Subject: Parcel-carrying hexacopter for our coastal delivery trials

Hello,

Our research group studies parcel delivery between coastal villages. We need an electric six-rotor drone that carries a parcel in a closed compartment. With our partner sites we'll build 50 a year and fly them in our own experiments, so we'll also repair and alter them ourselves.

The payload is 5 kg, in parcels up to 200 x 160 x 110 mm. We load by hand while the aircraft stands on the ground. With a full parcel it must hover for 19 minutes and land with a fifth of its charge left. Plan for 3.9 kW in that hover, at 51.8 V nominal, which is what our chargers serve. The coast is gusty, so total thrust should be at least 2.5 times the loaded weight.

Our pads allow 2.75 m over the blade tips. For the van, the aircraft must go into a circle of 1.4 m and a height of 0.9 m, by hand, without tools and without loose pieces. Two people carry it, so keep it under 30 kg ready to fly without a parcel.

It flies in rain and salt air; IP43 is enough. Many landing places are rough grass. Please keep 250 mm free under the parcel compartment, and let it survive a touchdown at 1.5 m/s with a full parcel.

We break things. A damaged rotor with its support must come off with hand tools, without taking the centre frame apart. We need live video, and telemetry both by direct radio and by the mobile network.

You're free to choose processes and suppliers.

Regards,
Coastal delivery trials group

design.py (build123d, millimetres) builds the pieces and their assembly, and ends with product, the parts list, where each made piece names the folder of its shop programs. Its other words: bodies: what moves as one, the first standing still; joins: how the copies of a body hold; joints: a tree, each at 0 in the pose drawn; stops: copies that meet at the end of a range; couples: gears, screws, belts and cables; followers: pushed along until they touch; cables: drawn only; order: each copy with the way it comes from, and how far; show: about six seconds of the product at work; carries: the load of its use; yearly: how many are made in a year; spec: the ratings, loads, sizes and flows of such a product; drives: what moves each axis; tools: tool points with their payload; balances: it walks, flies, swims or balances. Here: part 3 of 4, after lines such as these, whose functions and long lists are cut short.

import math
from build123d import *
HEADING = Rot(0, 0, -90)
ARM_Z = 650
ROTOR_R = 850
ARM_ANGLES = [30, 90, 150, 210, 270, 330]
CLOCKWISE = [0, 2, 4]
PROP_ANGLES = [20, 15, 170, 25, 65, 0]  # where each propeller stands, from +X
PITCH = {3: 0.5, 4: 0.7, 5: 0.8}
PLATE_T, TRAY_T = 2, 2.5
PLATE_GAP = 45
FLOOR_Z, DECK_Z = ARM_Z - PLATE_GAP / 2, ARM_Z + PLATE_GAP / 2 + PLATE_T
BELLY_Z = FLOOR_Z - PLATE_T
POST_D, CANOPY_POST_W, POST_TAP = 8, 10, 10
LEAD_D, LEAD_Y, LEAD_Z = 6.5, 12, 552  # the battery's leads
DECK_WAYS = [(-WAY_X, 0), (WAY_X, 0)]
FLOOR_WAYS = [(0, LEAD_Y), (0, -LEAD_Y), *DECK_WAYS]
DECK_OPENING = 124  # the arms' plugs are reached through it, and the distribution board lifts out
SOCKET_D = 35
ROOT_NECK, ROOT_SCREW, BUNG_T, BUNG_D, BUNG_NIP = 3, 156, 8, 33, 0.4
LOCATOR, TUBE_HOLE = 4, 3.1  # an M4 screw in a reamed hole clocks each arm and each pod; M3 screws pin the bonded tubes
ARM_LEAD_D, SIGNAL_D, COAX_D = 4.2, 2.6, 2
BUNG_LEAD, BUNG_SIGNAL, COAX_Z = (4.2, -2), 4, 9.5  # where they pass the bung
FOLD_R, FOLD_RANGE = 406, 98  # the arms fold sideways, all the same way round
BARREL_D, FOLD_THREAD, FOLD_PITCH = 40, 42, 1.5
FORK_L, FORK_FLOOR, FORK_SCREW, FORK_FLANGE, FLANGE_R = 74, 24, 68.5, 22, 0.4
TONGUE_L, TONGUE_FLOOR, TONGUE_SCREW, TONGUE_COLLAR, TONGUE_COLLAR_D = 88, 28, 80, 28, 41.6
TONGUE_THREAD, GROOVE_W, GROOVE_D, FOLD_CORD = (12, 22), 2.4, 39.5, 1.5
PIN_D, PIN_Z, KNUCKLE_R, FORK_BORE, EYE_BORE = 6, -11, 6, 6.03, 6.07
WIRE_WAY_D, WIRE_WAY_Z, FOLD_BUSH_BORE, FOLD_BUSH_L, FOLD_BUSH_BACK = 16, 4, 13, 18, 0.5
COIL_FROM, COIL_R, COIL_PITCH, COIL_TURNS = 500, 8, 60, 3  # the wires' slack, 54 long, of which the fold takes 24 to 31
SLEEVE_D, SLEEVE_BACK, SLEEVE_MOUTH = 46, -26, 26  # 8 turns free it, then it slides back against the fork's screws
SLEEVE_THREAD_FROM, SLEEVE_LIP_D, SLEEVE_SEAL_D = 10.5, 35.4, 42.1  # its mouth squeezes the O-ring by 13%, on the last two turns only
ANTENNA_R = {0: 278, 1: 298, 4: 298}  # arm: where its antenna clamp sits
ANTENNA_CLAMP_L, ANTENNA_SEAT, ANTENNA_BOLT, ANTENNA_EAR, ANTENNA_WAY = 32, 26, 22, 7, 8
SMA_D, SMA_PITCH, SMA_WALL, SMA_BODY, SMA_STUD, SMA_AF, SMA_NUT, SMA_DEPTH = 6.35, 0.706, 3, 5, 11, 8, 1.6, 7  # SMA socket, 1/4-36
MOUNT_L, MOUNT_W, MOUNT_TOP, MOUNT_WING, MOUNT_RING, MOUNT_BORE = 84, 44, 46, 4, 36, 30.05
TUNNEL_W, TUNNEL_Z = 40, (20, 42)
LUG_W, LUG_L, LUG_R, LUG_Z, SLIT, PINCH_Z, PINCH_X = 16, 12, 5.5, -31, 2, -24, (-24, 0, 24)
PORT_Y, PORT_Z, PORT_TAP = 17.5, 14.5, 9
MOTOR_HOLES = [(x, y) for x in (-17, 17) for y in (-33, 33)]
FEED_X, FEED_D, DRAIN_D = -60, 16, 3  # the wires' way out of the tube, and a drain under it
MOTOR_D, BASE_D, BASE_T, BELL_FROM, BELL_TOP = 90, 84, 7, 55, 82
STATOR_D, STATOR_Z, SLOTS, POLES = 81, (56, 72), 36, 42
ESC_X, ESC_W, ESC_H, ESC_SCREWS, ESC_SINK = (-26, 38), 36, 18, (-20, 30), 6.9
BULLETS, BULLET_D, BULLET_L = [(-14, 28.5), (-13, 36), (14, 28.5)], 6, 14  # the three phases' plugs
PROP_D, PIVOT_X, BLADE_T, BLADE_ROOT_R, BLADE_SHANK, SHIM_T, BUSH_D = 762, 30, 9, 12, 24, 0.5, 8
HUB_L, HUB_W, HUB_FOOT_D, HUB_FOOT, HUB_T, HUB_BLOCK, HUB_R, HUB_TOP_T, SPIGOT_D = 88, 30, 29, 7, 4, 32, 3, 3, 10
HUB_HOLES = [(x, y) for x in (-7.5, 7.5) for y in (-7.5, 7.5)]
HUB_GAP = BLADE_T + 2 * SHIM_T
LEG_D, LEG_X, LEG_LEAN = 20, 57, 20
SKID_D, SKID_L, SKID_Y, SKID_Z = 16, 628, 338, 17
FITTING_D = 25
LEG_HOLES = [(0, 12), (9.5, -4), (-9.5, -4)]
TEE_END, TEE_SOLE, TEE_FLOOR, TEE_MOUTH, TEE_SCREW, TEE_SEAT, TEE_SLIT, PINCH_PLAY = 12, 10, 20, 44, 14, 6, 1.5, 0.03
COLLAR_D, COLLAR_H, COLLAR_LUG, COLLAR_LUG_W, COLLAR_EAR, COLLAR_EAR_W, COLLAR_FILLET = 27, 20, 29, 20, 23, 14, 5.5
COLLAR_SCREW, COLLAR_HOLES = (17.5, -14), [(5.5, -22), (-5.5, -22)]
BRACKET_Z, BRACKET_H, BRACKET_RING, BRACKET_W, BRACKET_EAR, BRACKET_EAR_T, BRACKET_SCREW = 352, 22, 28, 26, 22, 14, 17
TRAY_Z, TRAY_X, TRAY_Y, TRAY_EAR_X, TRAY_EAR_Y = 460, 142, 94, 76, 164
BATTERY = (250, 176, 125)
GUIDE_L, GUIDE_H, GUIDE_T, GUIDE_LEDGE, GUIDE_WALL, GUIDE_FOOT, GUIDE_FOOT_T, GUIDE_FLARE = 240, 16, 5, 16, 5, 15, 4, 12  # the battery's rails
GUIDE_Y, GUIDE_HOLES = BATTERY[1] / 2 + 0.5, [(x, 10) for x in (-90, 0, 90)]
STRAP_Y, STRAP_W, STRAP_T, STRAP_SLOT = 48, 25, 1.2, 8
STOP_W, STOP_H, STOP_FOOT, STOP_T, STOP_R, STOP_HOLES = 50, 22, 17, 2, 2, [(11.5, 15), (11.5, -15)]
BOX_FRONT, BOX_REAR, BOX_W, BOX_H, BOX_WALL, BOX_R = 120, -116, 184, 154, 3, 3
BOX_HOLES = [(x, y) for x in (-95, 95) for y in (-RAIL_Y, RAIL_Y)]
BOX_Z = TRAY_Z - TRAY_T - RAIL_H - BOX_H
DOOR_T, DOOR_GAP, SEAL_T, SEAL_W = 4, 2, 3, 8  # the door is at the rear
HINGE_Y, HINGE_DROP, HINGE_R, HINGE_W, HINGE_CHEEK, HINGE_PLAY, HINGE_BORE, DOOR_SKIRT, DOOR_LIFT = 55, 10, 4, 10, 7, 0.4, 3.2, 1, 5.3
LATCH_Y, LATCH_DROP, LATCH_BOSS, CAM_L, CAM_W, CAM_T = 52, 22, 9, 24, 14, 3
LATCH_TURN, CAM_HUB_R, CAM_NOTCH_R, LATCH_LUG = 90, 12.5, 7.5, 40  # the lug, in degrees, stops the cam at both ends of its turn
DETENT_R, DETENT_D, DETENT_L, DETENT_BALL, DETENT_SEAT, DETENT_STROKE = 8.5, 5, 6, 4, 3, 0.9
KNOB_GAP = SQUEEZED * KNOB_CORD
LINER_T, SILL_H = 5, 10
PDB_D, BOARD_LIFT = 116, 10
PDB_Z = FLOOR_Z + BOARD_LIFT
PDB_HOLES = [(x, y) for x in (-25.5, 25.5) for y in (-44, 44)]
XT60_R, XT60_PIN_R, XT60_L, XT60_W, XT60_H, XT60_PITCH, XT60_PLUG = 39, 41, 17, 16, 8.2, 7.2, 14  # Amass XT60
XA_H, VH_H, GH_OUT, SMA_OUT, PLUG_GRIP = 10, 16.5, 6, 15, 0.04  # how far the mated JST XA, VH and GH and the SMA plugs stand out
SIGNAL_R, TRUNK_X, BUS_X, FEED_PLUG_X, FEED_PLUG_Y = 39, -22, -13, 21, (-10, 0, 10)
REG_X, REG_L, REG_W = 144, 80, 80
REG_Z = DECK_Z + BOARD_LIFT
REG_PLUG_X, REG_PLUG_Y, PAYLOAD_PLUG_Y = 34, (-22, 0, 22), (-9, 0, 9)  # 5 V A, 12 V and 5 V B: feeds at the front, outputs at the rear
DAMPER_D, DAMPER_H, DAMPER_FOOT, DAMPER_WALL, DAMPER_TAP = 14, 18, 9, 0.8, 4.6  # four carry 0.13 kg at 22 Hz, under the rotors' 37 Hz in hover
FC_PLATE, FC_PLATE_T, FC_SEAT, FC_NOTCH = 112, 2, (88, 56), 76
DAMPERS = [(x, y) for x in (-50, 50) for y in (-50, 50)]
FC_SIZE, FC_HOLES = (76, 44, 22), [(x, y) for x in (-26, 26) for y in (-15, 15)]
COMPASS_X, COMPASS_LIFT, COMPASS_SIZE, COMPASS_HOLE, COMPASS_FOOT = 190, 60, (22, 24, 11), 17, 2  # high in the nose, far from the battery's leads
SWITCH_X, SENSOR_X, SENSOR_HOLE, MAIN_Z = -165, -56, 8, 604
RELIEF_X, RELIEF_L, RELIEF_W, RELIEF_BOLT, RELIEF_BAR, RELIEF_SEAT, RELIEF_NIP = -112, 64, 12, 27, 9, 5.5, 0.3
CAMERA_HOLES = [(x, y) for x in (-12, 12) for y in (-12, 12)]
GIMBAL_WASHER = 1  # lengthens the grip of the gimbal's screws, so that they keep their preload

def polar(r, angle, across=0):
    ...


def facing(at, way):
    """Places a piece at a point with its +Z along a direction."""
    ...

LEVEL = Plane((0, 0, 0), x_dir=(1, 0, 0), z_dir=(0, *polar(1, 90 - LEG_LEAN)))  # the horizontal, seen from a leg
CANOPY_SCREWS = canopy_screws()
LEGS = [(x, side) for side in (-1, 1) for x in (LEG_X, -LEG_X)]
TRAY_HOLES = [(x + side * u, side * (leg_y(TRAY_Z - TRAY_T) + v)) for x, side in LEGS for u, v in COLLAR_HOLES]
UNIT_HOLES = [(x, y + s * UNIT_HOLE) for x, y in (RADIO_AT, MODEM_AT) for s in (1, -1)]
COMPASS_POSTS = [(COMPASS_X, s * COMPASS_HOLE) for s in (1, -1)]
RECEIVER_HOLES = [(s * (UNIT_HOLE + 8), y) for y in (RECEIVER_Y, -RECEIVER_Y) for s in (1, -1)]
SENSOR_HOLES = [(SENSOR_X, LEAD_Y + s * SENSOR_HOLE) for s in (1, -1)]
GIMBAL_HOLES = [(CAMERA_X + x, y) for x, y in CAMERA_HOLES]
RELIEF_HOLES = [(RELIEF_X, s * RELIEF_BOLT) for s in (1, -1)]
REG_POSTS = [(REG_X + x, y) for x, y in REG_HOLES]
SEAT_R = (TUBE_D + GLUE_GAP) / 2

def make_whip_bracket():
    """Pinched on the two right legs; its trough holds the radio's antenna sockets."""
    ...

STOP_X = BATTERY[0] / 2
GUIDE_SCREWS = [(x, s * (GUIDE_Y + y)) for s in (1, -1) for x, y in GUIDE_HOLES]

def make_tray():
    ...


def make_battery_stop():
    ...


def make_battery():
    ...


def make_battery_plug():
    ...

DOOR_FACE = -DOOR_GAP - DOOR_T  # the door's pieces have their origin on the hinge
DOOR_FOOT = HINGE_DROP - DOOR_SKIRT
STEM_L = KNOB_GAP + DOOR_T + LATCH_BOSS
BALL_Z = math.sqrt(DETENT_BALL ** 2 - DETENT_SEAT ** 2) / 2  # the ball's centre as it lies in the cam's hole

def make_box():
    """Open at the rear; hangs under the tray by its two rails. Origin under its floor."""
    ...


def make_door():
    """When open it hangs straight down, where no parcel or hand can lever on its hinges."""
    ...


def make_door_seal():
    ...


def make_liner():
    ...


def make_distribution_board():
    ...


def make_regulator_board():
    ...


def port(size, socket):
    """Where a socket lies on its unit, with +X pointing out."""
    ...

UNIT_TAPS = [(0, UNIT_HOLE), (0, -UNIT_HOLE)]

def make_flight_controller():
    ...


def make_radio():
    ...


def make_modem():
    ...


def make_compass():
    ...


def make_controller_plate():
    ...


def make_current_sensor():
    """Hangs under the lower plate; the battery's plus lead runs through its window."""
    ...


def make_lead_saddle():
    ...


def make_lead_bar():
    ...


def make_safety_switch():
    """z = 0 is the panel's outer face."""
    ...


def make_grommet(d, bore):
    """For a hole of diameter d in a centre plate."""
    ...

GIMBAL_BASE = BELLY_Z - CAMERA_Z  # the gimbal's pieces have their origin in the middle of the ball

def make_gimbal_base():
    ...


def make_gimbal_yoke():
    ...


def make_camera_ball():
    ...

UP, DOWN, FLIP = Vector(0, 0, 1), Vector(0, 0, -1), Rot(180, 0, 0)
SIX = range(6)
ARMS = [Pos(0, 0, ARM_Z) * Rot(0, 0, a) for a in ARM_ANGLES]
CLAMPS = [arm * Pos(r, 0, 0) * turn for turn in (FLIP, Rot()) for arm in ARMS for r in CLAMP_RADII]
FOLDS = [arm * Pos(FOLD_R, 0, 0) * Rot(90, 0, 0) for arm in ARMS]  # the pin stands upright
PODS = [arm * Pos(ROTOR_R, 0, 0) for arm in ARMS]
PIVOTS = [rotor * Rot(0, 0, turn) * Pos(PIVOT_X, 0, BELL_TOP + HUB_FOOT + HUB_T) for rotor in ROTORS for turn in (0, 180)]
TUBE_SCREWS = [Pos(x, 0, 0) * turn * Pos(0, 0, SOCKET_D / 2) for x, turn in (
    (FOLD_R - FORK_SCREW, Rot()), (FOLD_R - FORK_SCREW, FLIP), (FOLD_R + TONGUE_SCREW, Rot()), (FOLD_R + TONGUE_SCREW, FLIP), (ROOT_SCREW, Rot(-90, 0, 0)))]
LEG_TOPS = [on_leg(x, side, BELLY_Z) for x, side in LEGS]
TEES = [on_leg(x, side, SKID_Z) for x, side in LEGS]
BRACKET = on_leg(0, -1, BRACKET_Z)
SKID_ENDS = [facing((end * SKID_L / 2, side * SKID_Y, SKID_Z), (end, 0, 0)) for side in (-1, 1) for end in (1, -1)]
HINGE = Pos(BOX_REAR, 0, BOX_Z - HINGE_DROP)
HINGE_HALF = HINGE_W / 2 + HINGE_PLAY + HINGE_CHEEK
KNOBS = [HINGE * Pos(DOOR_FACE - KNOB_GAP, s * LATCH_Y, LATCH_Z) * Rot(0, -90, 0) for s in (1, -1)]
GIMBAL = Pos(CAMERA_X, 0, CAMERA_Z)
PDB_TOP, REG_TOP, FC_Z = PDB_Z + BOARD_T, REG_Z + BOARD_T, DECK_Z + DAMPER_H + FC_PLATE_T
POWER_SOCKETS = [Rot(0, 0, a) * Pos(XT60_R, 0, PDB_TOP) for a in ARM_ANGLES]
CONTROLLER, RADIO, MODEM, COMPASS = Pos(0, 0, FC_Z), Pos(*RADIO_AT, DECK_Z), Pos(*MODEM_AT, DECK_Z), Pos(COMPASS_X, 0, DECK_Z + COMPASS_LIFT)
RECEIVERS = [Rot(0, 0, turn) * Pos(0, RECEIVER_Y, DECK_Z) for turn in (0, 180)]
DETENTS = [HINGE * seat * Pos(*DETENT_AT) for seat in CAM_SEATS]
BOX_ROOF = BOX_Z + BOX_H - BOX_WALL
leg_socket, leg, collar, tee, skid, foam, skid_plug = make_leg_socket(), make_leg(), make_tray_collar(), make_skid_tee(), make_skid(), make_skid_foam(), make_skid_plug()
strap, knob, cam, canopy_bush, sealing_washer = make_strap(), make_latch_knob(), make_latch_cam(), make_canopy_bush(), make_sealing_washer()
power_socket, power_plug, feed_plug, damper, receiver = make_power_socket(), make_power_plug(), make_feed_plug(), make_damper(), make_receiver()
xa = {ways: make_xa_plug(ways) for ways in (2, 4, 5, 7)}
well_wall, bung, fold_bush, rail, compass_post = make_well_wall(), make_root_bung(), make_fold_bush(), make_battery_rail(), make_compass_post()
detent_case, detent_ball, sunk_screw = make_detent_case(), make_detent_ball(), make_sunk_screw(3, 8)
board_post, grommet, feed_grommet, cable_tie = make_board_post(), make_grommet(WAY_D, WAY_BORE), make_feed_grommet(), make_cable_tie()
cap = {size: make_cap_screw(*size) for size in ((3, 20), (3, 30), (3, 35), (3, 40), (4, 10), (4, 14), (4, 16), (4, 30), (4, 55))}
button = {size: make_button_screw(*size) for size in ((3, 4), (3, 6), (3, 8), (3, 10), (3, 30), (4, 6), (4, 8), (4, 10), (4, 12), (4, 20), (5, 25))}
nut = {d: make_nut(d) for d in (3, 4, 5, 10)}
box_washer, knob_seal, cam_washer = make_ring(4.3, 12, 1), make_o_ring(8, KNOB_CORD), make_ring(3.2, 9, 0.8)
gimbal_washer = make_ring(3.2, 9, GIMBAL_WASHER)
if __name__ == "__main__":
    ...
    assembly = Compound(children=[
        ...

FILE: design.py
        BRACKET * make_whip_bracket(),  # Whip bracket-1
        *[BRACKET * facing((s * (LEG_X + BRACKET_SCREW), BRACKET_EAR_T / 2, 0), (0, 1, 0)) * cap[3, 20] for s in (1, -1)],  # Bracket bolt
        *[BRACKET * facing((s * (LEG_X + BRACKET_SCREW), -BRACKET_EAR_T / 2, 0), (0, -1, 0)) * nut[3] for s in (1, -1)],  # Bracket nut
        *[place * tee for place in TEES],  # Skid tee
        *[place * facing((0, -TEE_SEAT, TEE_SCREW), (0, -1, 0)) * cap[4, 16] for place in TEES],  # Tee screw
        *[Pos(0, side * SKID_Y, SKID_Z) * skid for side in (-1, 1)],  # Skid
        *[end * foam for end in SKID_ENDS],  # Skid foam
        *[end * skid_plug for end in SKID_ENDS],  # Skid plug

        Pos(0, 0, TRAY_Z - TRAY_T) * make_tray(),  # Tray-1
        *[Pos(x, y, TRAY_Z) * button[4, 10] for x, y in TRAY_HOLES],  # Tray screw
        *[Rot(0, 0, turn) * Pos(0, GUIDE_Y, TRAY_Z) * rail for turn in (0, 180)],  # Battery rail
        *[Pos(x, y, TRAY_Z + GUIDE_FOOT_T) * button[4, 12] for x, y in GUIDE_SCREWS],  # Rail screw
        *[Pos(x, y, TRAY_Z - TRAY_T) * FLIP * nut[4] for x, y in GUIDE_SCREWS],  # Rail nut
        Pos(STOP_X, 0, TRAY_Z) * make_battery_stop(),  # Battery stop-1
        *[Pos(STOP_X + x, y, TRAY_Z + STOP_T) * button[4, 12] for x, y in STOP_HOLES],  # Stop screw
        *[Pos(STOP_X + x, y, TRAY_Z - TRAY_T) * FLIP * nut[4] for x, y in STOP_HOLES],  # Stop nut
        Pos(0, 0, TRAY_Z + GUIDE_T) * make_battery(),  # Battery-1
        Pos(-BATTERY[0] / 2, 0, LEAD_Z) * make_battery_plug(),  # Battery plug-1
        *[Pos(0, y, TRAY_Z - TRAY_T) * strap for y in (STRAP_Y, -STRAP_Y)],  # Strap

        Pos(0, 0, BOX_Z) * make_box(),  # Box-1
        *[Pos(x, y, TRAY_Z) * button[4, 20] for x, y in BOX_HOLES],  # Box screw
        *[Pos(x, y, BOX_ROOF) * FLIP * box_washer for x, y in BOX_HOLES],  # Box washer
        *[Pos(x, y, BOX_ROOF - 1) * FLIP * nut[4] for x, y in BOX_HOLES],  # Box nut
        Pos((BOX_FRONT + BOX_REAR + SILL_H) / 2, 0, BOX_Z + BOX_WALL) * make_liner(),  # Liner-1
        HINGE * make_door(),  # Door-1
        HINGE * Plane.YZ.location * Pos(0, HINGE_DROP + BOX_H / 2, -DOOR_GAP) * make_door_seal(),  # Door seal-1
        *[HINGE * facing((0, s * (HINGE_Y + HINGE_HALF), 0), (0, s, 0)) * cap[3, 30] for s in (1, -1)],  # Hinge bolt
        *[HINGE * facing((0, s * (HINGE_Y - HINGE_HALF), 0), (0, -s, 0)) * nut[3] for s in (1, -1)],  # Hinge nut
        *[place * knob for place in KNOBS],  # Latch knob
        *[place * Pos(0, 0, -KNOB_GAP / 2) * knob_seal for place in KNOBS],  # Knob seal
        *[place * Pos(0, 0, -STEM_L - CAM_T) * cam for place in KNOBS],  # Latch cam
        *[place * Pos(0, 0, -STEM_L - CAM_T) * FLIP * cam_washer for place in KNOBS],  # Cam washer
        *[place * Pos(0, 0, -STEM_L - CAM_T - 0.8) * FLIP * button[3, 8] for place in KNOBS],  # Cam screw
        *[place * detent_case for place in DETENTS],  # Detent case
        *[place * Pos(0, 0, BALL_Z) * detent_ball for place in DETENTS],  # Detent ball

        Pos(0, 0, PDB_Z) * make_distribution_board(),  # Distribution board-1
        *[Pos(x, y, FLOOR_Z) * board_post for x, y in PDB_HOLES],  # Board post
        *[Pos(x, y, z) * turn * button[3, 6] for z, turn in ((BELLY_Z, FLIP), (PDB_TOP, Rot())) for x, y in PDB_HOLES],  # Board screw
        *[place * power_socket for place in POWER_SOCKETS],  # Power socket
        *[place * power_plug for place in POWER_SOCKETS],  # Power plug
        *[Rot(0, 0, a + 30) * Pos(SIGNAL_R, 0, PDB_TOP) * xa[4] for a in ARM_ANGLES],  # Signal plug
        Pos(TRUNK_X, 0, PDB_TOP) * xa[7],  # Trunk plug-1
        Pos(BUS_X, 0, PDB_TOP) * xa[5],  # Bus plug-1
        *[Pos(FEED_PLUG_X, y, PDB_TOP) * feed_plug for y in FEED_PLUG_Y],  # Supply plug
        *[Pos(REG_X + REG_PLUG_X, y, REG_TOP) * feed_plug for y in REG_PLUG_Y],  # Supply plug
        *[Pos(REG_X - REG_PLUG_X, y, REG_TOP) * xa[4] for y in REG_PLUG_Y[::2]],  # Controller plug
        *[Pos(REG_X - REG_PLUG_X, y, REG_TOP) * xa[2] for y in PAYLOAD_PLUG_Y],  # Payload plug
        *[Pos(x, y, BELLY_Z) * grommet for x, y in FLOOR_WAYS],  # Grommet
        *[Pos(x, y, DECK_Z - PLATE_T) * grommet for x, y in DECK_WAYS],  # Grommet
        Pos(0, 0, DECK_Z - PLATE_T) * make_grommet(DECK_OPENING, DECK_OPENING - 3),  # Edge trim-1
        Pos(RELIEF_X, 0, MAIN_Z) * make_lead_saddle(),  # Lead saddle-1
        Pos(RELIEF_X, 0, MAIN_Z) * make_lead_bar(),  # Lead bar-1
        *[Pos(x, y, MAIN_Z - RELIEF_SEAT) * FLIP * cap[3, 35] for x, y in RELIEF_HOLES],  # Lead bolt
        *[Pos(x, y, FLOOR_Z) * nut[3] for x, y in RELIEF_HOLES],  # Lead nut
        Pos(REG_X, 0, REG_Z) * make_regulator_board(),  # Regulator board-1
        *[Pos(x, y, DECK_Z) * board_post for x, y in REG_POSTS],  # Regulator post
        *[Pos(x, y, z) * turn * button[3, 6] for z, turn in ((DECK_Z - PLATE_T, FLIP), (REG_TOP, Rot())) for x, y in REG_POSTS],  # Regulator screw
        *[Pos(x, y, DECK_Z) * damper for x, y in DAMPERS],  # Damper
        *[Pos(x, y, z) * turn * button[3, 6] for z, turn in ((DECK_Z - PLATE_T, FLIP), (FC_Z, Rot())) for x, y in DAMPERS],  # Damper screw
        Pos(0, 0, FC_Z - FC_PLATE_T) * make_controller_plate(),  # Controller plate-1
        CONTROLLER * make_flight_controller(),  # Flight controller-1
        *[Pos(x, y, FC_Z - FC_PLATE_T) * FLIP * button[3, 8] for x, y in FC_HOLES],  # Controller screw
        *[place * receiver for place in RECEIVERS],  # Receiver
        *[Pos(x, y, DECK_Z - PLATE_T) * FLIP * button[3, 8] for x, y in RECEIVER_HOLES],  # Receiver screw
        RADIO * make_radio(),  # Radio-1
        MODEM * make_modem(),  # Modem-1
        *[Pos(x, y, DECK_Z - PLATE_T) * FLIP * button[3, 8] for x, y in UNIT_HOLES],  # Unit screw
        COMPASS * make_compass(),  # Compass-1
        *[Pos(x, y, DECK_Z) * compass_post for x, y in COMPASS_POSTS],  # Compass post
        *[Pos(x, y, z) * turn * button[3, 8] for z, turn in ((DECK_Z - PLATE_T, FLIP), (DECK_Z + COMPASS_LIFT + COMPASS_FOOT, Rot())) for x, y in COMPASS_POSTS],  # Compass screw
        Pos(SENSOR_X, LEAD_Y, BELLY_Z) * make_current_sensor(),  # Current sensor-1
        *[Pos(x, y, FLOOR_Z) * button[3, 8] for x, y in SENSOR_HOLES],  # Sensor screw
        Pos(SWITCH_X, 0, BELLY_Z) * FLIP * make_safety_switch(),  # Safety switch-1
        Pos(SWITCH_X, 0, FLOOR_Z) * nut[10],  # Switch nut-1
        GIMBAL * make_gimbal_base(),  # Gimbal base-1
        GIMBAL * make_gimbal_yoke(),  # Gimbal yoke-1
        GIMBAL * make_camera_ball(),  # Camera ball-1
        *[Pos(x, y, FLOOR_Z) * gimbal_washer for x, y in GIMBAL_HOLES],  # Gimbal washer
        *[Pos(x, y, FLOOR_Z + GIMBAL_WASHER) * button[3, 8] for x, y in GIMBAL_HOLES],  # Gimbal screw
    ])
    assembly.move(HEADING)


# ================================================================ the product
def named(piece, *numbers):
    return [f"{piece}-{n}" for n in numbers]


def every(piece, count):
    return named(piece, *range(1, count + 1))


def share(piece, k, each=1):
    """The copies of a piece that belong to arm, leg or clamp k."""
    return named(piece, *range(k * each + 1, (k + 1) * each + 1))


def one(piece, k):
    return f"{piece}-{k + 1}"


def spot(place, *point):
    return [round(v, 3) for v in (place * Pos(*point)).position]


def aim(place, *direction):
    return [round(v, 6) for v in (place * Pos(*direction)).position - place.position]


def headed(vector):
    return aim(HEADING, *vector)


def thread(male, d, start, end, pitch=None):
    return {"male": male, "d": d, "pitch": pitch or PITCH[d], "from": list(start), "to": list(end)}


def taps(points, z, way, d, depth):
    return [thread(False, d, (x, y, z), (x, y, z + way * depth)) for x, y in points]


def made(folder, material, finish, threads=(), **more):
    return {"folder": folder, "material": material, "finish": finish, **({"threads": list(threads)} if threads else {}), **more}


def bought(name, grams, finish, material, threads=(), **more):
    return {"bought": name, "grams": grams, "finish": finish, "material": material, **({"threads": list(threads)} if threads else {}), **more}


def standard(name):
    return {"bought": name, "material": "stainless steel 316", "finish": "stainless steel"}


AL6061, AL7075, AL6063, AL5052 = "aluminium 6061-T6", "aluminium 7075-T6", "aluminium 6063-T6", "aluminium 5052-H32"
BLACK, BLACK_PLASTIC, WHITE_PLASTIC = "#1c1c1e anodised", "black plastic", "white plastic"
MOTOR = "brushless outrunner motor 8118, 100 rpm/V, 14S 52 V, 60 A, 3000 W peak, IPX7"
GIMBAL_UNIT = "camera gimbal with two brushless servo motors, 12 V 6 W"
PLUNGER = "spring ball plunger 5 x 6, smooth stainless case, 3.3 to 9 N"
SMA_PLUG = [thread(False, SMA_D, (0, 0, 0), (0, 0, SMA_DEPTH), SMA_PITCH)]
POST_THREADS = taps([(0, 0)], 0, 1, 4, POST_TAP) + taps([(0, 0)], PLATE_GAP, -1, 4, POST_TAP)
ROOT_TUBES = ["Sensor root tube-1", "Side root tube-1", "Root tube-1", "Root tube-2", "Side root tube-2", "Root tube-3"]
LENS_NAMES = ["Violet lens-1", "White lens-1", "Blue lens-1", "Blue lens-2", "White lens-2", "Violet lens-2"]
BLADES = [name for k in SIX for name in share("CW blade" if k in CLOCKWISE else "CCW blade", k // 2, 2)]
AERIALS = ["Stub antenna-1", "GNSS antenna-1", "Long whip-1", "GNSS antenna-2", "Stub antenna-2"]


def level_taps(points):
    return [thread(False, 4, LEVEL.from_local_coords(p), LEVEL.from_local_coords((*p, -9))) for p in points]


def socket_taps(x):
    return [thread(False, 3, (x, s * SOCKET_D / 2, 0), (x, s * SEAT_R, 0)) for s in (1, -1)]


PIECES = {
    "Lower plate": made("lower_plate", AL7075, BLACK),
    "Upper plate": made("upper_plate", AL7075, BLACK),
    "Canopy": made("canopy", "ASA", WHITE_PLASTIC),
    "Canopy gasket": made("canopy_gasket", "foam", "black foam"),
    "Well wall": made("well_wall", "ASA", BLACK_PLASTIC),
    "Root clamp": made("root_clamp", AL6061, BLACK, taps([(0, 0)], PLATE_GAP / 2, -1, LOCATOR, (PLATE_GAP - SOCKET_D) / 2)),
    "Rim post": made("rim_post", AL6061, BLACK, POST_THREADS),
    "Canopy post": made("canopy_post", AL6061, BLACK, POST_THREADS + [thread(False, 4, (CANOPY_POST_W / 2, 0, PLATE_GAP / 2), (-CANOPY_POST_W / 2, 0, PLATE_GAP / 2))]),
    "Root sleeve": made("root_sleeve", AL6061, BLACK, socket_taps(ROOT_SCREW)[:1]),
    "Root tube": made("root_tube", AL7075, BLACK),
    "Side root tube": made("side_root_tube", AL7075, BLACK),
    "Sensor root tube": made("sensor_root_tube", AL7075, BLACK),
    "Outer tube": made("outer_tube", AL7075, BLACK),
    "Fold fork": made("fold_fork", AL7075, BLACK, socket_taps(-FORK_SCREW)),
    "Fold tongue": made("fold_tongue", AL7075, BLACK, [thread(True, FOLD_THREAD, *[(x, 0, 0) for x in TONGUE_THREAD], FOLD_PITCH), *socket_taps(TONGUE_SCREW)]),
    "Lock sleeve": made("lock_sleeve", AL7075, BLACK, [thread(False, FOLD_THREAD, (SLEEVE_THREAD_FROM, 0, 0), (TONGUE_THREAD[1], 0, 0), FOLD_PITCH)]),
    "Motor mount": made("motor_mount", AL6063, BLACK, [thread(False, 4, (x, SLIT / 2, PINCH_Z), (x, LUG_W / 2, PINCH_Z)) for x in PINCH_X] + [
        thread(False, 3, (end * MOUNT_L / 2, y, PORT_Z), (end * (MOUNT_L / 2 - PORT_TAP), y, PORT_Z)) for end in (1, -1) for y in (PORT_Y, -PORT_Y)] + [
        thread(False, LOCATOR, (0, -MOUNT_RING / 2, 0), (0, -MOUNT_BORE / 2, 0))]),
    "Wire hood": made("wire_hood", "ASA", BLACK_PLASTIC),
    "Lamp cap": made("lamp_cap", "ASA", BLACK_PLASTIC),
    "Violet lens": made("lens", "acrylic", "#c040f0 plastic"),
    "White lens": made("lens", "acrylic", "#fffbe8 plastic"),
    "Blue lens": made("lens", "acrylic", "#a8e0f8 plastic"),
    "Prop hub": made("prop_hub", AL7075, BLACK),
    "Hub plate": made("hub_plate", AL7075, BLACK),
    "Blade bush": made("blade_bush", "stainless steel 316", "stainless steel"),
    "Antenna clamp": made("antenna_clamp", "ASA", BLACK_PLASTIC),
    "Leg socket": made("leg_socket", AL6061, BLACK, level_taps(LEG_HOLES)),
    "Leg": made("leg", AL7075, BLACK),
    "Tray collar": made("tray_collar", AL6061, BLACK, level_taps(COLLAR_HOLES) + [thread(False, 4, (-SLIT / 2, *COLLAR_SCREW), (-COLLAR_EAR_W / 2, *COLLAR_SCREW))]),
    "Whip bracket": made("whip_bracket", "PETG", "#dcdce6 plastic"),
    "Skid tee": made("skid_tee", AL6061, BLACK, [thread(False, 4, (0, TEE_SLIT / 2, TEE_SCREW), (0, FITTING_D / 2, TEE_SCREW))]),
    "Skid": made("skid", AL7075, BLACK),
    "Skid foam": made("skid_foam", "foam", "#383838 foam"),
    "Tray": made("tray", AL7075, BLACK),
    "Battery rail": made("battery_rail", "PETG", BLACK_PLASTIC),
    "Battery stop": made("battery_stop", AL5052, BLACK),
    "Box": made("box", "PETG", WHITE_PLASTIC),
    "Door": made("door", "PETG", WHITE_PLASTIC),
    "Door seal": made("door_seal", "foam", "black foam"),
    "Liner": made("liner", "foam", "grey foam"),
    "Latch knob": made("latch_knob", AL6061, BLACK, taps([(0, 0)], -STEM_L - CAM_T + 0.2, 1, 3, 8)),
    "Latch cam": made("latch_cam", "stainless steel 316", "stainless steel"),
    "Lead saddle": made("lead_saddle", "ASA", BLACK_PLASTIC),
    "Lead bar": made("lead_bar", "ASA", BLACK_PLASTIC),
    "Controller plate": made("controller_plate", AL7075, BLACK),
    "Distribution board": made("distribution_board", "FR4", "green plastic"),
    "Regulator board": made("regulator_board", "FR4", "green plastic"),

    "Motor base": bought(MOTOR, 95, BLACK, AL6061, taps(MOTOR_HOLES, MOUNT_TOP, 1, 4, BASE_T)),
    "Motor stator": bought(MOTOR, 240, "copper", "copper"),
    "Motor bearing": bought(MOTOR, 11, "stainless steel", "stainless steel 420"),
    "Motor bell": bought(MOTOR, 175, BLACK, AL6061, taps(HUB_HOLES, BELL_TOP, -1, 4, 7)),
    "Speed controller": bought("potted speed controller 14S 80 A, PWM and CAN, with 4 mm bullet sockets and 12 V lamp output", 85, "dark grey plastic", AL6061,
                               taps([(x, 0) for x in ESC_SCREWS], TUNNEL_Z[1], -1, 3, 6)),
    "Lamp": bought("LED navigation lamp 12 V 2 W, plug for 28 mm bore", 12, "aluminium", AL6061),
    "CW blade": bought("folding propeller blade 30 x 11 inch, clockwise, carbon-filled nylon", 80, "#2a2a2e plastic", "PA6-GF30"),
    "CCW blade": bought("folding propeller blade 30 x 11 inch, anticlockwise, carbon-filled nylon", 80, "#2a2a2e plastic", "PA6-GF30"),
    "Blade shim": bought("PTFE washer 8.2 x 22 x 0.5", 0.4, WHITE_PLASTIC, "PTFE"),
    "Battery": bought("sealed lithium battery pack 14S 51.8 V 30 Ah, 360 A peak, with protection board, fuse, thermistor and CAN data port", 8000, "#aab2c4 paint", "PC"),
    # The battery plug hangs in the open air: it is bought with potted leads and a lip seal round its nose, drawn as one with it
    "Battery plug": bought("splash-proof anti-spark battery plug 180 A, 380 A for 10 s, with four data pins", 35, BLACK_PLASTIC, "PA6"),
    "Strap": bought("hook-and-loop battery strap 25 x 900", 22, "black fabric", "fabric", flexible=True),
    "Flight controller": bought("flight controller 5 V 3 W, two supply inputs, three inertial units, barometer and buzzer", 95, "dark grey paint", AL6061, taps(FC_HOLES, 0, 1, 3, 7)),
    "Receiver": bought("RTK satellite receiver 5 V 1 W", 40, "grey paint", AL6061, taps([(x, 0) for x, _ in RECEIVER_HOLES[:2]], 0, 1, 3, 7)),
    "Radio": bought("2.4 GHz and 900 MHz air unit 12 V 8 W", 75, "red paint", AL6061, taps(UNIT_TAPS, 0, 1, 3, 7)),
    "Modem": bought("LTE modem 12 V 4 W", 40, "blue paint", AL6061, taps(UNIT_TAPS, 0, 1, 3, 7)),
    "Compass": bought("three-axis compass 5 V 0.1 W", 10, BLACK_PLASTIC, "ABS"),
    "Current sensor": bought("Hall current sensor 400 A 5 V", 25, BLACK_PLASTIC, "PA6", taps([(0, SENSOR_HOLE), (0, -SENSOR_HOLE)], 0, -1, 3, 7)),
    "Safety switch": bought("sealed push switch 5 V, M10", 6, "red plastic", "PA6", [thread(True, 10, (0, 0, 0), (0, 0, -14), 0.75)]),
    "Rangefinder": bought("laser rangefinder 5 V 0.5 W", 12, BLACK_PLASTIC, "ABS"),
    "GNSS antenna": bought("helical GNSS antenna, SMA", 25, BLACK_PLASTIC, "ASA", SMA_PLUG),
    "Stub antenna": bought("LTE stub antenna, SMA", 8, BLACK_PLASTIC, "ASA", SMA_PLUG),
    "Long whip": bought("900 MHz whip antenna, SMA", 16, BLACK_PLASTIC, "ASA", SMA_PLUG),
    "Swivel whip": bought("2.4 GHz swivel whip antenna, SMA", 12, BLACK_PLASTIC, "ASA", SMA_PLUG),
    "SMA socket": bought("SMA bulkhead socket", 4, "gold", "brass C360", [thread(True, SMA_D, (0, 0, -SMA_WALL), (0, 0, SMA_STUD - SMA_WALL), SMA_PITCH)]),
    "SMA nut": bought("SMA bulkhead nut 1/4-36", 0.3, "gold", "brass C360", [thread(False, SMA_D, (0, 0, 0), (0, 0, SMA_NUT), SMA_PITCH)]),
    "Gimbal base": bought(GIMBAL_UNIT, 70, BLACK_PLASTIC, AL6061, taps(CAMERA_HOLES, GIMBAL_BASE, -1, 3, 7)),
    "Gimbal yoke": bought(GIMBAL_UNIT, 90, BLACK_PLASTIC, "PC"),
    "Camera ball": bought(GIMBAL_UNIT, 150, BLACK_PLASTIC, "PC"),
    "Power socket": bought("XT60 board socket 60 A", 4, "yellow plastic", "PA6"),
    "Power plug": bought("XT60 cable plug 60 A", 4, "yellow plastic", "PA6"),
    "Signal plug": bought("latched JST XA connector, 4 ways, 3 A", 0.9, WHITE_PLASTIC, "PA6"),
    "Trunk plug": bought("latched JST XA connector, 7 ways, 3 A", 1.4, WHITE_PLASTIC, "PA6"),
    "Bus plug": bought("latched JST XA connector, 5 ways, 3 A", 1.1, WHITE_PLASTIC, "PA6"),
    "Supply plug": bought("latched JST VH connector, 2 ways, 10 A 250 V", 1.5, WHITE_PLASTIC, "PA6"),
    "Controller plug": bought("latched JST XA connector, 4 ways, 3 A", 0.9, WHITE_PLASTIC, "PA6"),
    "Payload plug": bought("latched JST XA connector, 2 ways, 3 A", 0.5, WHITE_PLASTIC, "PA6"),
    "Board post": bought("hexagon spacer M3 x 10", 0.6, "aluminium", AL6061, taps([(0, 0)], 0, 1, 3, BOARD_LIFT)),
    "Regulator post": bought("hexagon spacer M3 x 10", 0.6, "aluminium", AL6061, taps([(0, 0)], 0, 1, 3, BOARD_LIFT)),
    "Compass post": bought("nylon hexagon spacer M3 x 60", 1.4, BLACK_PLASTIC, "PA6", taps([(0, 0)], 0, 1, 3, 10) + taps([(0, 0)], COMPASS_LIFT, -1, 3, 10)),
    "Damper": bought("hollow silicone ball damper 14 x 18, 0.6 N/mm, M3 both ends", 2, "blue rubber", "silicone",
                     taps([(0, 0)], 0, 1, 3, DAMPER_TAP) + taps([(0, 0)], DAMPER_H, -1, 3, DAMPER_TAP)),
    "Grommet": bought("rubber grommet 10 x 7", 1, "black rubber", "rubber EPDM"),
    "Root bung": bought("slit rubber multi-cable seal insert 33 x 8, for a 31 bore", 7, "black rubber", "rubber EPDM"),
    "Fold bush": bought("nylon cable bush 16 x 13 x 18", 1.3, BLACK_PLASTIC, "PA6"),
    "Feed grommet": bought("rubber grommet 16 x 13.6", 1, "black rubber", "rubber EPDM"),
    "Coax bush": bought("nylon cable bush 8 x 6.5 x 3.5", 0.1, BLACK_PLASTIC, "PA6"),
    "Edge trim": bought("rubber edge trim for 2 mm sheet, 390 long", 14, "black rubber", "rubber EPDM"),
    "Cable tie": bought("cable tie 2.5 x 140", 0.3, BLACK_PLASTIC, "PA6", flexible=True),
    "Canopy bush": bought("rubber spacer bush 10 x 4.2 x 7", 0.5, "black rubber", "rubber EPDM"),
    "Sealing washer": bought("silicone sealing washer 10 x 4.2 x 1.5", 0.2, "white rubber", "silicone"),
    "Skid plug": bought("ribbed rubber end plug for 16 x 1.5 tube", 8, "black rubber", "rubber EPDM"),
    "O-ring": {"bought": "ORING 39.5x1.5", "material": "silicone", "finish": "red rubber"},
    "Fold pin": bought("ISO 8734 hardened stainless dowel pin 6 m6 x 22", 4.8, "stainless steel", "stainless steel 420"),
    "Dowel": standard("ISO2338 4x8"),
    "Box washer": bought("ISO 7093 large washer M4", 0.8, "stainless steel", "stainless steel 316"),
    "Detent case": bought(PLUNGER, 0.4, "stainless steel", "stainless steel 304"),
    "Detent ball": bought(PLUNGER, 0.3, "stainless steel", "stainless steel 420"),
    "Knob seal": {"bought": "ORING 8x2.5", "material": "rubber EPDM"},
    "Lens seal": {"bought": "ORING 33x2", "material": "rubber EPDM"},
    "Cam washer": bought("ISO 7093 large washer M3", 0.3, "stainless steel", "stainless steel 316"),
    "Gimbal washer": bought("DIN 7349 thick washer M3", 0.4, "stainless steel", "stainless steel 316"),
    "Switch nut": bought("panel nut M10 x 0.75", 1.5, "stainless steel", "stainless steel 316", [thread(False, 10, (0, 0, 0), (0, 0, 2.5), 0.75)]),
    # Every screw that doesn't end in a nylon-insert nut has a nylon locking patch
    **{name: standard(size) for size, names in {
        "ISO4762 M3x20": ["Antenna bolt", "Bracket bolt"], "ISO4762 M3x30": ["Hinge bolt"], "ISO4762 M3x35": ["Lead bolt"], "ISO4762 M3x40": ["Hood screw"],
        "ISO4762 M4x10": ["Motor screw"], "ISO4762 M4x14": ["Collar screw"], "ISO4762 M4x16": ["Pinch screw", "Tee screw"],
        "ISO4762 M4x30": ["Hub screw"], "ISO4762 M4x55": ["Clamp bolt"],
        "ISO7380 M3x4": ["Tube screw"], "ISO7380 M3x6": ["Board screw", "Regulator screw", "Damper screw"],
        "ISO7380 M3x8": ["Cam screw", "Controller screw", "Receiver screw", "Unit screw", "Compass screw", "Sensor screw", "Gimbal screw"],
        "ISO7380 M3x10": ["Cap screw"], "ISO7380 M3x30": ["Leg bolt"], "ISO7380 M4x6": ["Pod locator"], "ISO7380 M4x8": ["Socket screw"],
        "ISO7380 M4x10": ["Post screw", "Tray screw", "Arm locator"], "ISO7380 M4x12": ["Stop screw", "Rail screw"],
        "ISO7380 M4x20": ["Canopy screw", "Box screw"], "ISO7380 M5x25": ["Blade bolt"], "ISO10642 M3x8": ["Tunnel screw"],
        "ISO10511 M3": ["Antenna nut", "Leg nut", "Bracket nut", "Hinge nut", "Lead nut"],
        "ISO10511 M4": ["Clamp nut", "Stop nut", "Rail nut", "Box nut"], "ISO7040 M5": ["Blade nut"],
    }.items() for name in names},
}

# ---------------------------------------------------------------- bodies and joints
POD_PARTS = {"Motor mount": 1, "Pinch screw": 3, "Speed controller": 1, "Wire hood": 1, "Hood screw": 2, "Lamp cap": 1, "Cap screw": 2, "Lamp": 1,
             "Motor base": 1, "Motor stator": 1, "Motor bearing": 2, "Motor screw": 4, "Fold tongue": 1, "Outer tube": 1, "Feed grommet": 1, "Lens seal": 1,
             "O-ring": 1, "Pod locator": 1, "Tunnel screw": 2}
ROTOR_PARTS = {"Motor bell": 1, "Prop hub": 1, "Hub plate": 1, "Hub screw": 4, "Blade bush": 2, "Blade shim": 4, "Blade bolt": 2, "Blade nut": 2}
LATCH_PARTS = ("Latch knob", "Latch cam", "Cam washer", "Cam screw")
PDB_PLUGS = ["Trunk plug-1", "Bus plug-1", *share("Supply plug", 0, 3)]
REG_PLUGS = [*share("Supply plug", 1, 3), *every("Controller plug", 2), *every("Payload plug", 3)]
SLEEVE_OPEN = round(0.95 * 3 - FORK_SCREW - SLEEVE_BACK, 2)
UNSCREWED = round(360 * SLEEVE_OPEN / FOLD_PITCH)


def stop_angle(a, b, reach):
    """The angle past a right angle at which a face, reach from a pivot, meets an edge a behind and b beside the pivot."""
    return round(180 - math.degrees(math.asin(reach / math.hypot(a, b)) + math.atan2(b, a)), 1)


BLADE_RANGE = stop_angle(PIVOT_X - HUB_BLOCK / 2 + HUB_R, HUB_W / 2 - HUB_R, BLADE_ROOT_R + HUB_R)
DOOR_RANGE = round(315 + math.degrees(math.acos(HINGE_R / math.hypot(DOOR_FACE, DOOR_FOOT)) - math.atan2(DOOR_FOOT, DOOR_FACE)), 1)
ACROSS = [(a - p) % 180 - 90 for a, p in zip(ARM_ANGLES, PROP_ANGLES)]  # turns each propeller square to its arm
INBOARD = [180 - (p + turn - a) % 360 for a, p, turn in zip(ARM_ANGLES, PROP_ANGLES, ACROSS)]  # then folds its blades along the arm
SENSE = [-1 if k in CLOCKWISE else 1 for k in SIX]


def stowed(k):
    """The blades of rotor k laid along their arm."""
    return {f"blade {k + 1}a": INBOARD[k], f"blade {k + 1}b": -INBOARD[k]}


BODIES = {"frame": ["Lower plate-1"], "pan": ["Gimbal yoke-1"], "tilt": ["Camera ball-1"],
          "door": ["Door-1", "Door seal-1", *every("Hinge bolt", 2), *every("Hinge nut", 2), *every("Knob seal", 2), *every("Detent case", 2)]}
JOINTS, STOPS, JOINS, COUPLES, FOLLOWERS = [], [], [], [], []
for k in SIX:
    n = k + 1
    BODIES[f"arm {n}"] = [c for piece, each in POD_PARTS.items() for c in share(piece, k, each)] + [LENS_NAMES[k], f"Fold bush-{2 * n}", *share("Tube screw", k, 5)[2:4]]
    BODIES[f"sleeve {n}"] = share("Lock sleeve", k)
    BODIES[f"rotor {n}"] = [c for piece, each in ROTOR_PARTS.items() for c in share(piece, k, each)]
    JOINTS += [
        {"name": f"lock {n}", "type": "turn-slide", "on": "frame", "moves": f"sleeve {n}", "at": spot(FOLDS[k], 0, 0, 0), "axis": aim(FOLDS[k], 1, 0, 0),
         "range": {"slide": [SLEEVE_OPEN, 0], "turn": [UNSCREWED, 0]}, "holds_by": [one("O-ring", k), one("Lock sleeve", k)]},
        {"name": f"fold {n}", "type": "hinge", "on": "frame", "moves": f"arm {n}", "at": spot(FOLDS[k], 0, 0, PIN_Z), "axis": aim(FOLDS[k], 0, 1, 0),
         "range": [0, FOLD_RANGE], "holds_by": [one("Lock sleeve", k), one("Fold tongue", k)],
         "after": {f"lock {n}.turn": UNSCREWED, **{f"rotor {j + 1}": SENSE[j] * ACROSS[j] for j in (k, n % 6)}, **stowed(k)}},
        {"name": f"rotor {n}", "type": "hinge", "on": f"arm {n}", "moves": f"rotor {n}", "at": spot(PODS[k], 0, 0, STATOR_Z[0]), "axis": [0, 0, SENSE[k]]},
    ]
    STOPS += [{"joint": f"fold {n}", "at": at, "between": [one("Fold tongue", k), one("Fold fork", k)]} for at in (0, FOLD_RANGE)]
    STOPS += [{"joint": f"lock {n}.slide", "at": at, "between": [one("Lock sleeve", k), stop]} for at, stop in ((0, one("Fold fork", k)), (SLEEVE_OPEN, share("Tube screw", k, 5)[0]))]
    COUPLES.append({"follows": f"lock {n}.slide", "drive": f"lock {n}.turn", "ratio": FOLD_PITCH / 360, "between": [one("Lock sleeve", k), one("Fold tongue", k)]})
    for b, letter in zip((2 * k, 2 * k + 1), "ab"):
        BODIES[f"blade {n}{letter}"] = [BLADES[b]]
        JOINTS.append({"name": f"blade {n}{letter}", "type": "hinge", "on": f"rotor {n}", "moves": f"blade {n}{letter}", "at": spot(PIVOTS[b], 0, 0, HUB_GAP / 2),
                       "axis": [0, 0, 1], "range": [-BLADE_RANGE, BLADE_RANGE], "holds_by": [f"Blade shim-{2 * b + 2}", BLADES[b]]})
        STOPS += [{"joint": f"blade {n}{letter}", "at": at, "between": [BLADES[b], one("Prop hub", k)]} for at in (-BLADE_RANGE, BLADE_RANGE)]
    JOINS += [[ROOT_TUBES[k], one("Root sleeve", k), "glue"], [ROOT_TUBES[k], one("Fold fork", k), "glue"], [one("Outer tube", k), one("Fold tongue", k), "glue"],
              [one("Fold pin", k), one("Fold fork", k), "glue"], [f"Fold bush-{2 * n - 1}", one("Fold fork", k), "glue"], [f"Fold bush-{2 * n}", one("Fold tongue", k), "glue"],
              [one("Root bung", k), one("Root sleeve", k), "press"], [one("Well wall", k), "Lower plate-1", "glue"],
              [one("Motor mount", k), one("Outer tube", k), "clamp"], [one("Lamp", k), one("Outer tube", k), "glue"],
              [one("Power plug", k), one("Power socket", k), "press"],  # held by its sprung contacts, and pulled by hand
              [one("Power socket", k), "Distribution board-1", "solder"],
              [one("Signal plug", k), "Distribution board-1", "solder"]]  # each JST header is soldered and its plug is drawn as one with it
for k, place in enumerate(KNOBS):
    latch, detent = f"latch {k + 1}", f"detent {k + 1}"
    BODIES[latch], BODIES[detent] = [one(piece, k) for piece in LATCH_PARTS], share("Detent ball", k)
    JOINTS += [{"name": latch, "type": "hinge", "on": "door", "moves": latch, "at": spot(place, 0, 0, 0), "axis": aim(place, 0, 0, 1),
                "range": [0, LATCH_TURN], "holds_by": [one("Detent ball", k), one("Latch cam", k)]},
               {"name": detent, "type": "slide", "on": "door", "moves": detent, "at": spot(DETENTS[k], 0, 0, BALL_Z), "axis": aim(place, 0, 0, 1), "range": [0, DETENT_STROKE]}]
    STOPS += [{"joint": latch, "at": at, "between": [one("Latch cam", k), "Door-1"]} for at in (0, LATCH_TURN)]
    FOLLOWERS.append({"joint": detent, "between": [one("Detent ball", k), one("Latch cam", k)], "toward": -1})
    JOINS.append([one("Detent case", k), "Door-1", "glue"])
UNLATCHED = {"latch 1": LATCH_TURN, "latch 2": LATCH_TURN}
JOINTS += [
    {"name": "door", "type": "hinge", "on": "frame", "moves": "door", "at": spot(HINGE, 0, 0, 0), "axis": [0, -1, 0], "range": [0, DOOR_RANGE],
     "after": UNLATCHED, "holds_by": ["Latch cam-1", "Box-1"]},
    {"name": "camera pan", "type": "hinge", "on": "frame", "moves": "pan", "at": spot(GIMBAL, 0, 0, GIMBAL_BASE - 28), "axis": [0, 0, 1], "range": [-160, 160]},
    {"name": "camera tilt", "type": "hinge", "on": "pan", "moves": "tilt", "at": spot(GIMBAL, 0, 0, 0), "axis": [0, 1, 0], "range": [-25, 90]},
]
STOPS.append({"joint": "door", "at": DOOR_RANGE, "between": ["Door-1", "Box-1"]})
for k in range(4):
    JOINS += [[one("Leg", k), one("Leg socket", k), "glue"], [one("Tray collar", k), one("Leg", k), "clamp"], [one("Skid tee", k), one("Leg", k), "clamp"],
              [one("Skid tee", k), one("Skid", k // 2), "clamp"], [one("Skid foam", k), one("Skid", k // 2), "glue"], [one("Skid plug", k), one("Skid", k // 2), "press"],
              [one("Canopy bush", k), one("Canopy post", k), "glue"]]
JOINS += [[one("Dowel", k), other, "glue"] for k in range(len(CLAMPS)) for other in (one("Root clamp", k), ("Lower plate-1", "Upper plate-1")[k // 12])]
JOINS += [[bush, ROOT_TUBES[k], "glue"] for i, k in enumerate(ANTENNA_R) for bush in share("Coax bush", i, 2)]
JOINS += [["Rangefinder-1", "Antenna clamp-2", "glue"], ["Whip bracket-1", "Leg-1", "clamp"], ["Whip bracket-1", "Leg-2", "clamp"],
          ["Canopy gasket-1", "Upper plate-1", "glue"], ["Liner-1", "Box-1", "glue"], ["Door seal-1", "Door-1", "glue"],
          ["Battery plug-1", "Battery-1", "press"],  # held by its sprung contacts, and pulled by hand
          *[[c, other, "tie"] for c in every("Strap", 2) for other in ("Battery-1", "Tray-1")],  # shut by hook and loop
          *[[one("Cable tie", k), one("Leg", k // 2), "tie"] for k in range(4)],
          *[[c, "Distribution board-1", "solder"] for c in PDB_PLUGS], *[[c, "Regulator board-1", "solder"] for c in REG_PLUGS]]


# ---------------------------------------------------------------- order of assembly
def put(copies, way=None, travel=60, **more):
    step = {"put": [copies] if isinstance(copies, str) else list(copies), **more}
    return step if way is None else {**step, "from": headed(way), "travel": travel}

def fork_steps(k):
    return [put(one("Fold fork", k)), put(f"Fold bush-{2 * k + 1}", aim(ARMS[k], 1, 0, 0), 30)]


def arm_steps(k):
    """The speed controller's leads are potted in: they go down the arm with the pod, and lamp, bung and plugs follow."""
    out, screws = Vector(aim(ARMS[k], 1, 0, 0)), share("Tube screw", k, 5)
    return [put(one("Fold tongue", k)), put(one("O-ring", k), out, 70), put(f"Fold bush-{2 * k + 2}", -out, 30), put(f"@fork {k + 1}", -out, 20),
            put(one("Fold pin", k), UP, 35), put(one("Lock sleeve", k), -out, 105), put(ROOT_TUBES[k], -out), put(one("Root sleeve", k), -out, 110),
            put(one("Outer tube", k), out, 70), *[put(screw, aim(ARMS[k] * place, 0, 0, 1), 10) for screw, place in zip(screws, TUBE_SCREWS)],
            put(one("Feed grommet", k), UP, 10), put(f"@pod {k + 1}", out, 105), put([one("Pod locator", k), *share("Pinch screw", k, 3)], aim(ARMS[k], 0, -1, 0), 25),
            put(one("Lamp", k), out, 15), put(one("Root bung", k), -out, 55)]


def pod_steps(k):
    out = Vector(aim(ARMS[k], 1, 0, 0))
    motor = [one("Motor base", k), one("Motor stator", k), *share("Motor bearing", k, 2), one("Motor bell", k)]
    return [put(one("Motor mount", k)), put(one("Speed controller", k), -out, 85), put(share("Tunnel screw", k, 2), UP, 15),
            put(motor, UP, 20), put(share("Motor screw", k, 4), DOWN, 80)]


def propeller_steps(k):
    shims = share("Blade shim", k, 4)
    return [put(one("Prop hub", k)), put(share("Blade bush", k, 2), UP, 20), put(shims[::2], UP, 20), put(BLADES[2 * k:2 * k + 2], UP, 30),
            put(shims[1::2], UP, 10), put(one("Hub plate", k), UP, 10), put(share("Blade bolt", k, 2), UP, 30), put(share("Blade nut", k, 2), DOWN, 15)]


ORDER = [
    {"group": "distribution", "steps": [put("Distribution board-1"), put([*every("Power socket", 6), *every("Signal plug", 6), *PDB_PLUGS], UP, 20)]},
    {"group": "regulators", "steps": [put("Regulator board-1"), put(REG_PLUGS, UP, 20)]},
    {"group": "controller", "steps": [put("Controller plate-1"), put("Flight controller-1", UP, 10), put(every("Controller screw", 4), DOWN, 15)]},
    {"group": "deck", "steps": [
        put("Upper plate-1"), put(["Edge trim-1", *named("Grommet", 5, 6)], UP, 10), put(share("Root clamp", 1, 12), DOWN, 10), put(share("Dowel", 1, 12), UP, 10),
        put([*every("Regulator post", 4), *every("Damper", 4), *every("Receiver", 2), *every("Compass post", 2), "Radio-1", "Modem-1"], UP, 20),
        put([*share("Regulator screw", 0, 4), *share("Damper screw", 0, 4), *every("Receiver screw", 4), *share("Compass screw", 0, 2), *every("Unit screw", 4)], DOWN, 15)]},
    *[{"group": f"{name} {k + 1}", "steps": steps(k)}
      for name, steps in (("fork", fork_steps), ("pod", pod_steps), ("arm", arm_steps), ("propeller", propeller_steps)) for k in SIX],
    {"group": "door", "steps": [put("Door-1"), put("Door seal-1", (1, 0, 0), 15), *[put([one("Detent case", k), one("Detent ball", k)], (1, 0, 0), 15) for k in range(2)],
                                put(every("Knob seal", 2), (-1, 0, 0), 10), put(every("Latch knob", 2), (-1, 0, 0), 20),
                                *[put(every(piece, 2), (1, 0, 0), 15) for piece in LATCH_PARTS[1:]]]},
    {"group": "carrier", "steps": [
        put("Tray-1"), put(["Battery stop-1", *every("Battery rail", 2)], UP, 10),
        put([*every("Stop screw", 2), *every("Rail screw", 6)], UP, 30), put([*every("Stop nut", 2), *every("Rail nut", 6)], DOWN, 10),
        put(every("Tray collar", 4), DOWN, 15), put(every("Tray screw", 8), UP, 15),
        put("Box-1", DOWN, 30), put(every("Box screw", 4), UP, 25), put(every("Box washer", 4), DOWN, 15), put(every("Box nut", 4), DOWN, 15),
        put("Liner-1", path=[[0, 0, SILL_H + 1], headed((-240, 0, 0))]), put("@door", path=[[0, 0, -DOOR_LIFT], headed((-30, 0, 0))]),
        put("Hinge bolt-1", (0, 1, 0), 50), put("Hinge bolt-2", (0, -1, 0), 50), put("Hinge nut-1", (0, -1, 0), 10), put("Hinge nut-2", (0, 1, 0), 10)]},
    put("Lower plate-1"),
    put(every("Grommet", 4), UP, 10),
    put("Lead saddle-1", DOWN, 10), put("Lead bar-1", DOWN, 10), put(every("Lead bolt", 2), DOWN, 40), put(every("Lead nut", 2), UP, 10),
    put([*every("Leg socket", 4), "Current sensor-1", "Safety switch-1"], DOWN, 20),
    put([*every("Socket screw", 12), *every("Sensor screw", 2), "Switch nut-1"], UP, 20),
    put([*every("Rim post", 8), *every("Canopy post", 4), *every("Board post", 4)], UP, 20),
    put([*share("Post screw", 0, 12), *share("Board screw", 0, 4)], DOWN, 15),
    put(["Gimbal base-1", "Gimbal yoke-1", "Camera ball-1"], DOWN, 20), put(every("Gimbal washer", 4), UP, 10), put(every("Gimbal screw", 4), UP, 20),
    put("@distribution", UP, 50), put(share("Board screw", 1, 4), UP, 40),
    put(share("Root clamp", 0, 12), UP, 50), put(share("Dowel", 0, 12), DOWN, 10), put(every("Well wall", 6), UP, 50),
    put("@deck", UP, 30),
    put([*every("Clamp bolt", 24), *share("Post screw", 1, 12)], UP, 90),
    *[put(f"@arm {k + 1}", aim(ARMS[k], 1, 0, 0), 110) for k in SIX],
    put(every("Arm locator", 6), UP, 20), put(every("Clamp nut", 24), DOWN, 15),
    *[put(one("Power plug", k), path=[aim(HEADING * ARMS[k], *move) for move in ((8, 0, 0), (0, 0, 12), (-22, 0, 0), (0, 0, 70))]) for k in SIX],
    put("Canopy gasket-1", UP, 70), put("@regulators", UP, 60), put("@controller", UP, 20), put([*share("Regulator screw", 1, 4), *share("Damper screw", 1, 4)], UP, 40),
    put("Compass-1", UP, 10), put(share("Compass screw", 1, 2), UP, 15),
]
for k, top in enumerate(LEG_TOPS):
    end = Vector(math.copysign(1, LEGS[k][0]), 0, 0)
    ORDER += [put(one("Leg", k), aim(top, 0, 0, -1), 200), put(one("Leg bolt", k), end, 35), put(one("Leg nut", k), -end, 10),
              *[put("@carrier", aim(top, 0, 0, -1), 470)] * (k == 0), put(one("Collar screw", k), aim(top, 1, 0, 0), 20)]
ORDER += [{"group": "whips", "steps": [put("Whip bracket-1"), put(named("SMA socket", 6, 7), path=[aim(HEADING * BRACKET, 0, SMA_STUD + 2, 0), aim(HEADING * BRACKET, 0, 0, 20)]),
                                       *[put(copies, aim(BRACKET, 0, -1, 0), 15) for copies in (named("SMA nut", 6, 7), every("Swivel whip", 2))]]},
          put("@whips", aim(BRACKET, 0, 0, -1), 360), put(every("Bracket bolt", 2), aim(BRACKET, 0, 1, 0), 25), put(every("Bracket nut", 2), aim(BRACKET, 0, -1, 0), 12)]
for k, top in enumerate(LEG_TOPS):
    ORDER.append(put(one("Skid tee", k), aim(top, 0, 0, -1), 30))
ORDER += [put(every("Skid", 2), (1, 0, 0), 400), *[put(share("Tee screw", k, 2), aim(TEES[2 * k], 0, -1, 0), 25) for k in range(2)],
          *[put(named(piece, first, first + 2), (end, 0, 0), travel) for piece, travel in (("Skid foam", 180), ("Skid plug", 20)) for first, end in ((1, 1), (2, -1))]]
for k in SIX:
    out = Vector(aim(ARMS[k], 1, 0, 0))
    ORDER += [put(one("Wire hood", k), path=[headed(out * -8), [0, 0, 80]]), put(share("Hood screw", k, 2), -out, 45),
              put(LENS_NAMES[k], out, 10), put(one("Lens seal", k), out, 30), put(one("Lamp cap", k), out, 30), put(share("Cap screw", k, 2), out, 30)]
ORDER += [put(every("Coax bush", 6)[::2], UP, 10), put(every("Coax bush", 6)[1::2], DOWN, 10)]
for i, (half, aerial) in enumerate(zip((1, 3, 4, 5, 6), AERIALS)):
    way = UP if half % 2 else DOWN
    ORDER += [{"group": f"aerial {i + 1}", "steps": [put(f"Antenna clamp-{half}"), put(one("SMA socket", i), -way, 35), put(one("SMA nut", i), way, 10), put(aerial, way, 10)]},
              put(f"@aerial {i + 1}", way, 25)]
ORDER += [put("Antenna clamp-2", DOWN, 25), put("Rangefinder-1", DOWN, 10), put(every("Antenna bolt", 6), UP, 25), put(every("Antenna nut", 6), DOWN, 10),
          put(every("Cable tie", 4), in_place="tied"), put("Battery-1", (-1, 0, 0), 330), put(every("Strap", 2), in_place="tied"), put("Battery plug-1", (-1, 0, 0), 20),
          *[put(one("Canopy bush", k), n, 15) for k, (_, n) in enumerate(CANOPY_SCREWS)], put("Canopy-1", UP, 120),
          *[put(one(piece, k), n, 25) for k, (_, n) in enumerate(CANOPY_SCREWS) for piece in ("Sealing washer", "Canopy screw")],
          *[put(f"@propeller {k + 1}", UP, 20) for k in SIX], put(every("Hub screw", 24), UP, 35)]


# ---------------------------------------------------------------- wiring
def run(body, place, corners, radius):
    """Points and directions along straights between corners, with bends of one radius."""
    points = [Vector(p) for p in corners]
    ways = [(b - a).normalized() for a, b in zip(points, points[1:])]
    stations = [(points[0], ways[0])]
    for corner, a, b in zip(points[1:], ways, ways[1:]):
        back = radius * math.tan(math.radians(a.get_angle(b)) / 2)
        stations += [(corner - a * back, a), (corner + b * back, b)]
    stations.append((points[-1], ways[-1]))
    kept = [s for k, s in enumerate(stations) if k == 0 or (s[0] - stations[k - 1][0]).dot(s[1]) > 0.3]
    return [[body, spot(HEADING * place, *p), aim(HEADING * place, *way)] for p, way in kept]


def coil(k, phase):
    """A lead's slack in the outer tube: a loose twist that draws out as the arm folds."""
    place, lead = HEADING * ARMS[k], COIL_PITCH / 2 / math.pi
    return [[f"arm {k + 1}", spot(place, COIL_FROM + COIL_PITCH * a / 360, *polar(COIL_R, phase + a)),
             aim(place, *Vector(lead, *polar(0, phase + a, COIL_R)).normalized())] for a in range(0, 360 * COIL_TURNS + 1, 90)]


def cable(d, colour, *runs):
    """Each run is (body, place, corners), or a list of finished points."""
    return {"d": d, "finish": f"{colour} rubber", "through": [point for r in runs for point in (r if isinstance(r, list) else run(*r, 3.15 * d))]}


def arm_cables(k):
    arm, plug_z, (bung_y, bung_z) = f"arm {k + 1}", PDB_TOP + XT60_H / 2 - ARM_Z, BUNG_LEAD
    plug, esc, feed, inner, outer = XT60_R + XT60_L + XT60_PLUG, ROTOR_R + ESC_X[0], ROTOR_R + FEED_X, FOLD_R - 45, FOLD_R + 45
    before, after = COIL_FROM - 40, COIL_FROM + COIL_PITCH * COIL_TURNS + 40

    def lead(d, colour, start, in_bung, in_fold, phase, end):
        return cable(d, colour, ("frame", ARMS[k], [*start, (105, *in_bung), (inner - 50, *in_bung), (inner - 10, *in_fold), (inner, *in_fold)]),
                     (arm, ARMS[k], [(outer, *in_fold), (before, *in_fold)]), coil(k, phase), (arm, ARMS[k], end))

    leads = [lead(ARM_LEAD_D, colour, [(x, s * XT60_PITCH / 2, plug_z) for x in (plug, plug + 10)], (s * bung_y, bung_z), (1 - WIRE_WAY_Z, s * 2.4), s * 60,
                  [(x, s * bung_y, z) for x, z in ((after, 1), (feed - 1, 1), (feed - 1, 28), (esc, 28))]) for s, colour in ((1, "red"), (-1, "black"))]
    socket = polar(SIGNAL_R, 30)
    leads.append(lead(SIGNAL_D, "white", [(*socket, XA_TOP), (*socket, XA_TOP + 9), (72, 7, BUNG_SIGNAL)], (0, BUNG_SIGNAL), (-3.3 - WIRE_WAY_Z, 0), 180,
                      [(after, 0, 6.5), (feed - 4, 0, 6.5), (feed - 4, 0, 36), (esc, 0, 36)]))
    leads += [cable(3, "black", (arm, PODS[k], [(-math.sqrt((BASE_D / 2) ** 2 - start ** 2), start, 49.5), (x, start, 49.5), (x, y, z), (ESC_X[0] - BULLET_L, y, z)]))
              for (y, z), start, x in zip(BULLETS, (-14, 1, 14), (-60, -53, -60))]
    leads.append(cable(2, "grey", (arm, PODS[k], [(ESC_X[0], 0, 26), (FEED_X + 4, 0, 26), (FEED_X + 4, 0, 4), (MOUNT_L / 2 - 10, 0, 4)])))
    return leads


def on_frame(d, colour, *corners):
    """A cable of the body; heights count from the arms' plane."""
    return cable(d, colour, ("frame", Pos(0, 0, ARM_Z), corners))


def leaving(unit, size, ports):
    """For each of a unit's plugs, the two corners with which its lead leaves it."""
    return {name: [spot(Pos(0, 0, -ARM_Z) * unit * port(size, socket), (GH_OUT if socket[3] else SMA_OUT) + out, 0, 0) for out in (0, 10)] for name, socket in ports.items()}


def via(x, turn, *levels):
    """Corners on a lead's own line through the grommets at x."""
    u, v = polar(2.1, turn)
    return [(x + u, v, z) for z in levels]


def from_seat(k, up, top, *corners):
    """A lead from an antenna's seat on arm k, down the root tube, through the bung and up the deck's opening; a lower one passes beside the XT60."""
    r, z, level = ANTENNA_R[k], up * (ANTENNA_SEAT - SMA_WALL - SMA_BODY * ((k, up) != (0, -1))), up * COAX_Z
    well = [(56, 0, level), (56, 0, top)] if up > 0 else [(114, 0, level), (94, -11, -7), (54, -11, -7), (54, -11, top)]
    return on_frame(COAX_D, "black", *[(*polar(x, ARM_ANGLES[k], y), h) for x, y, h in [(r, 0, z), (r, 0, level), *well]], *corners)
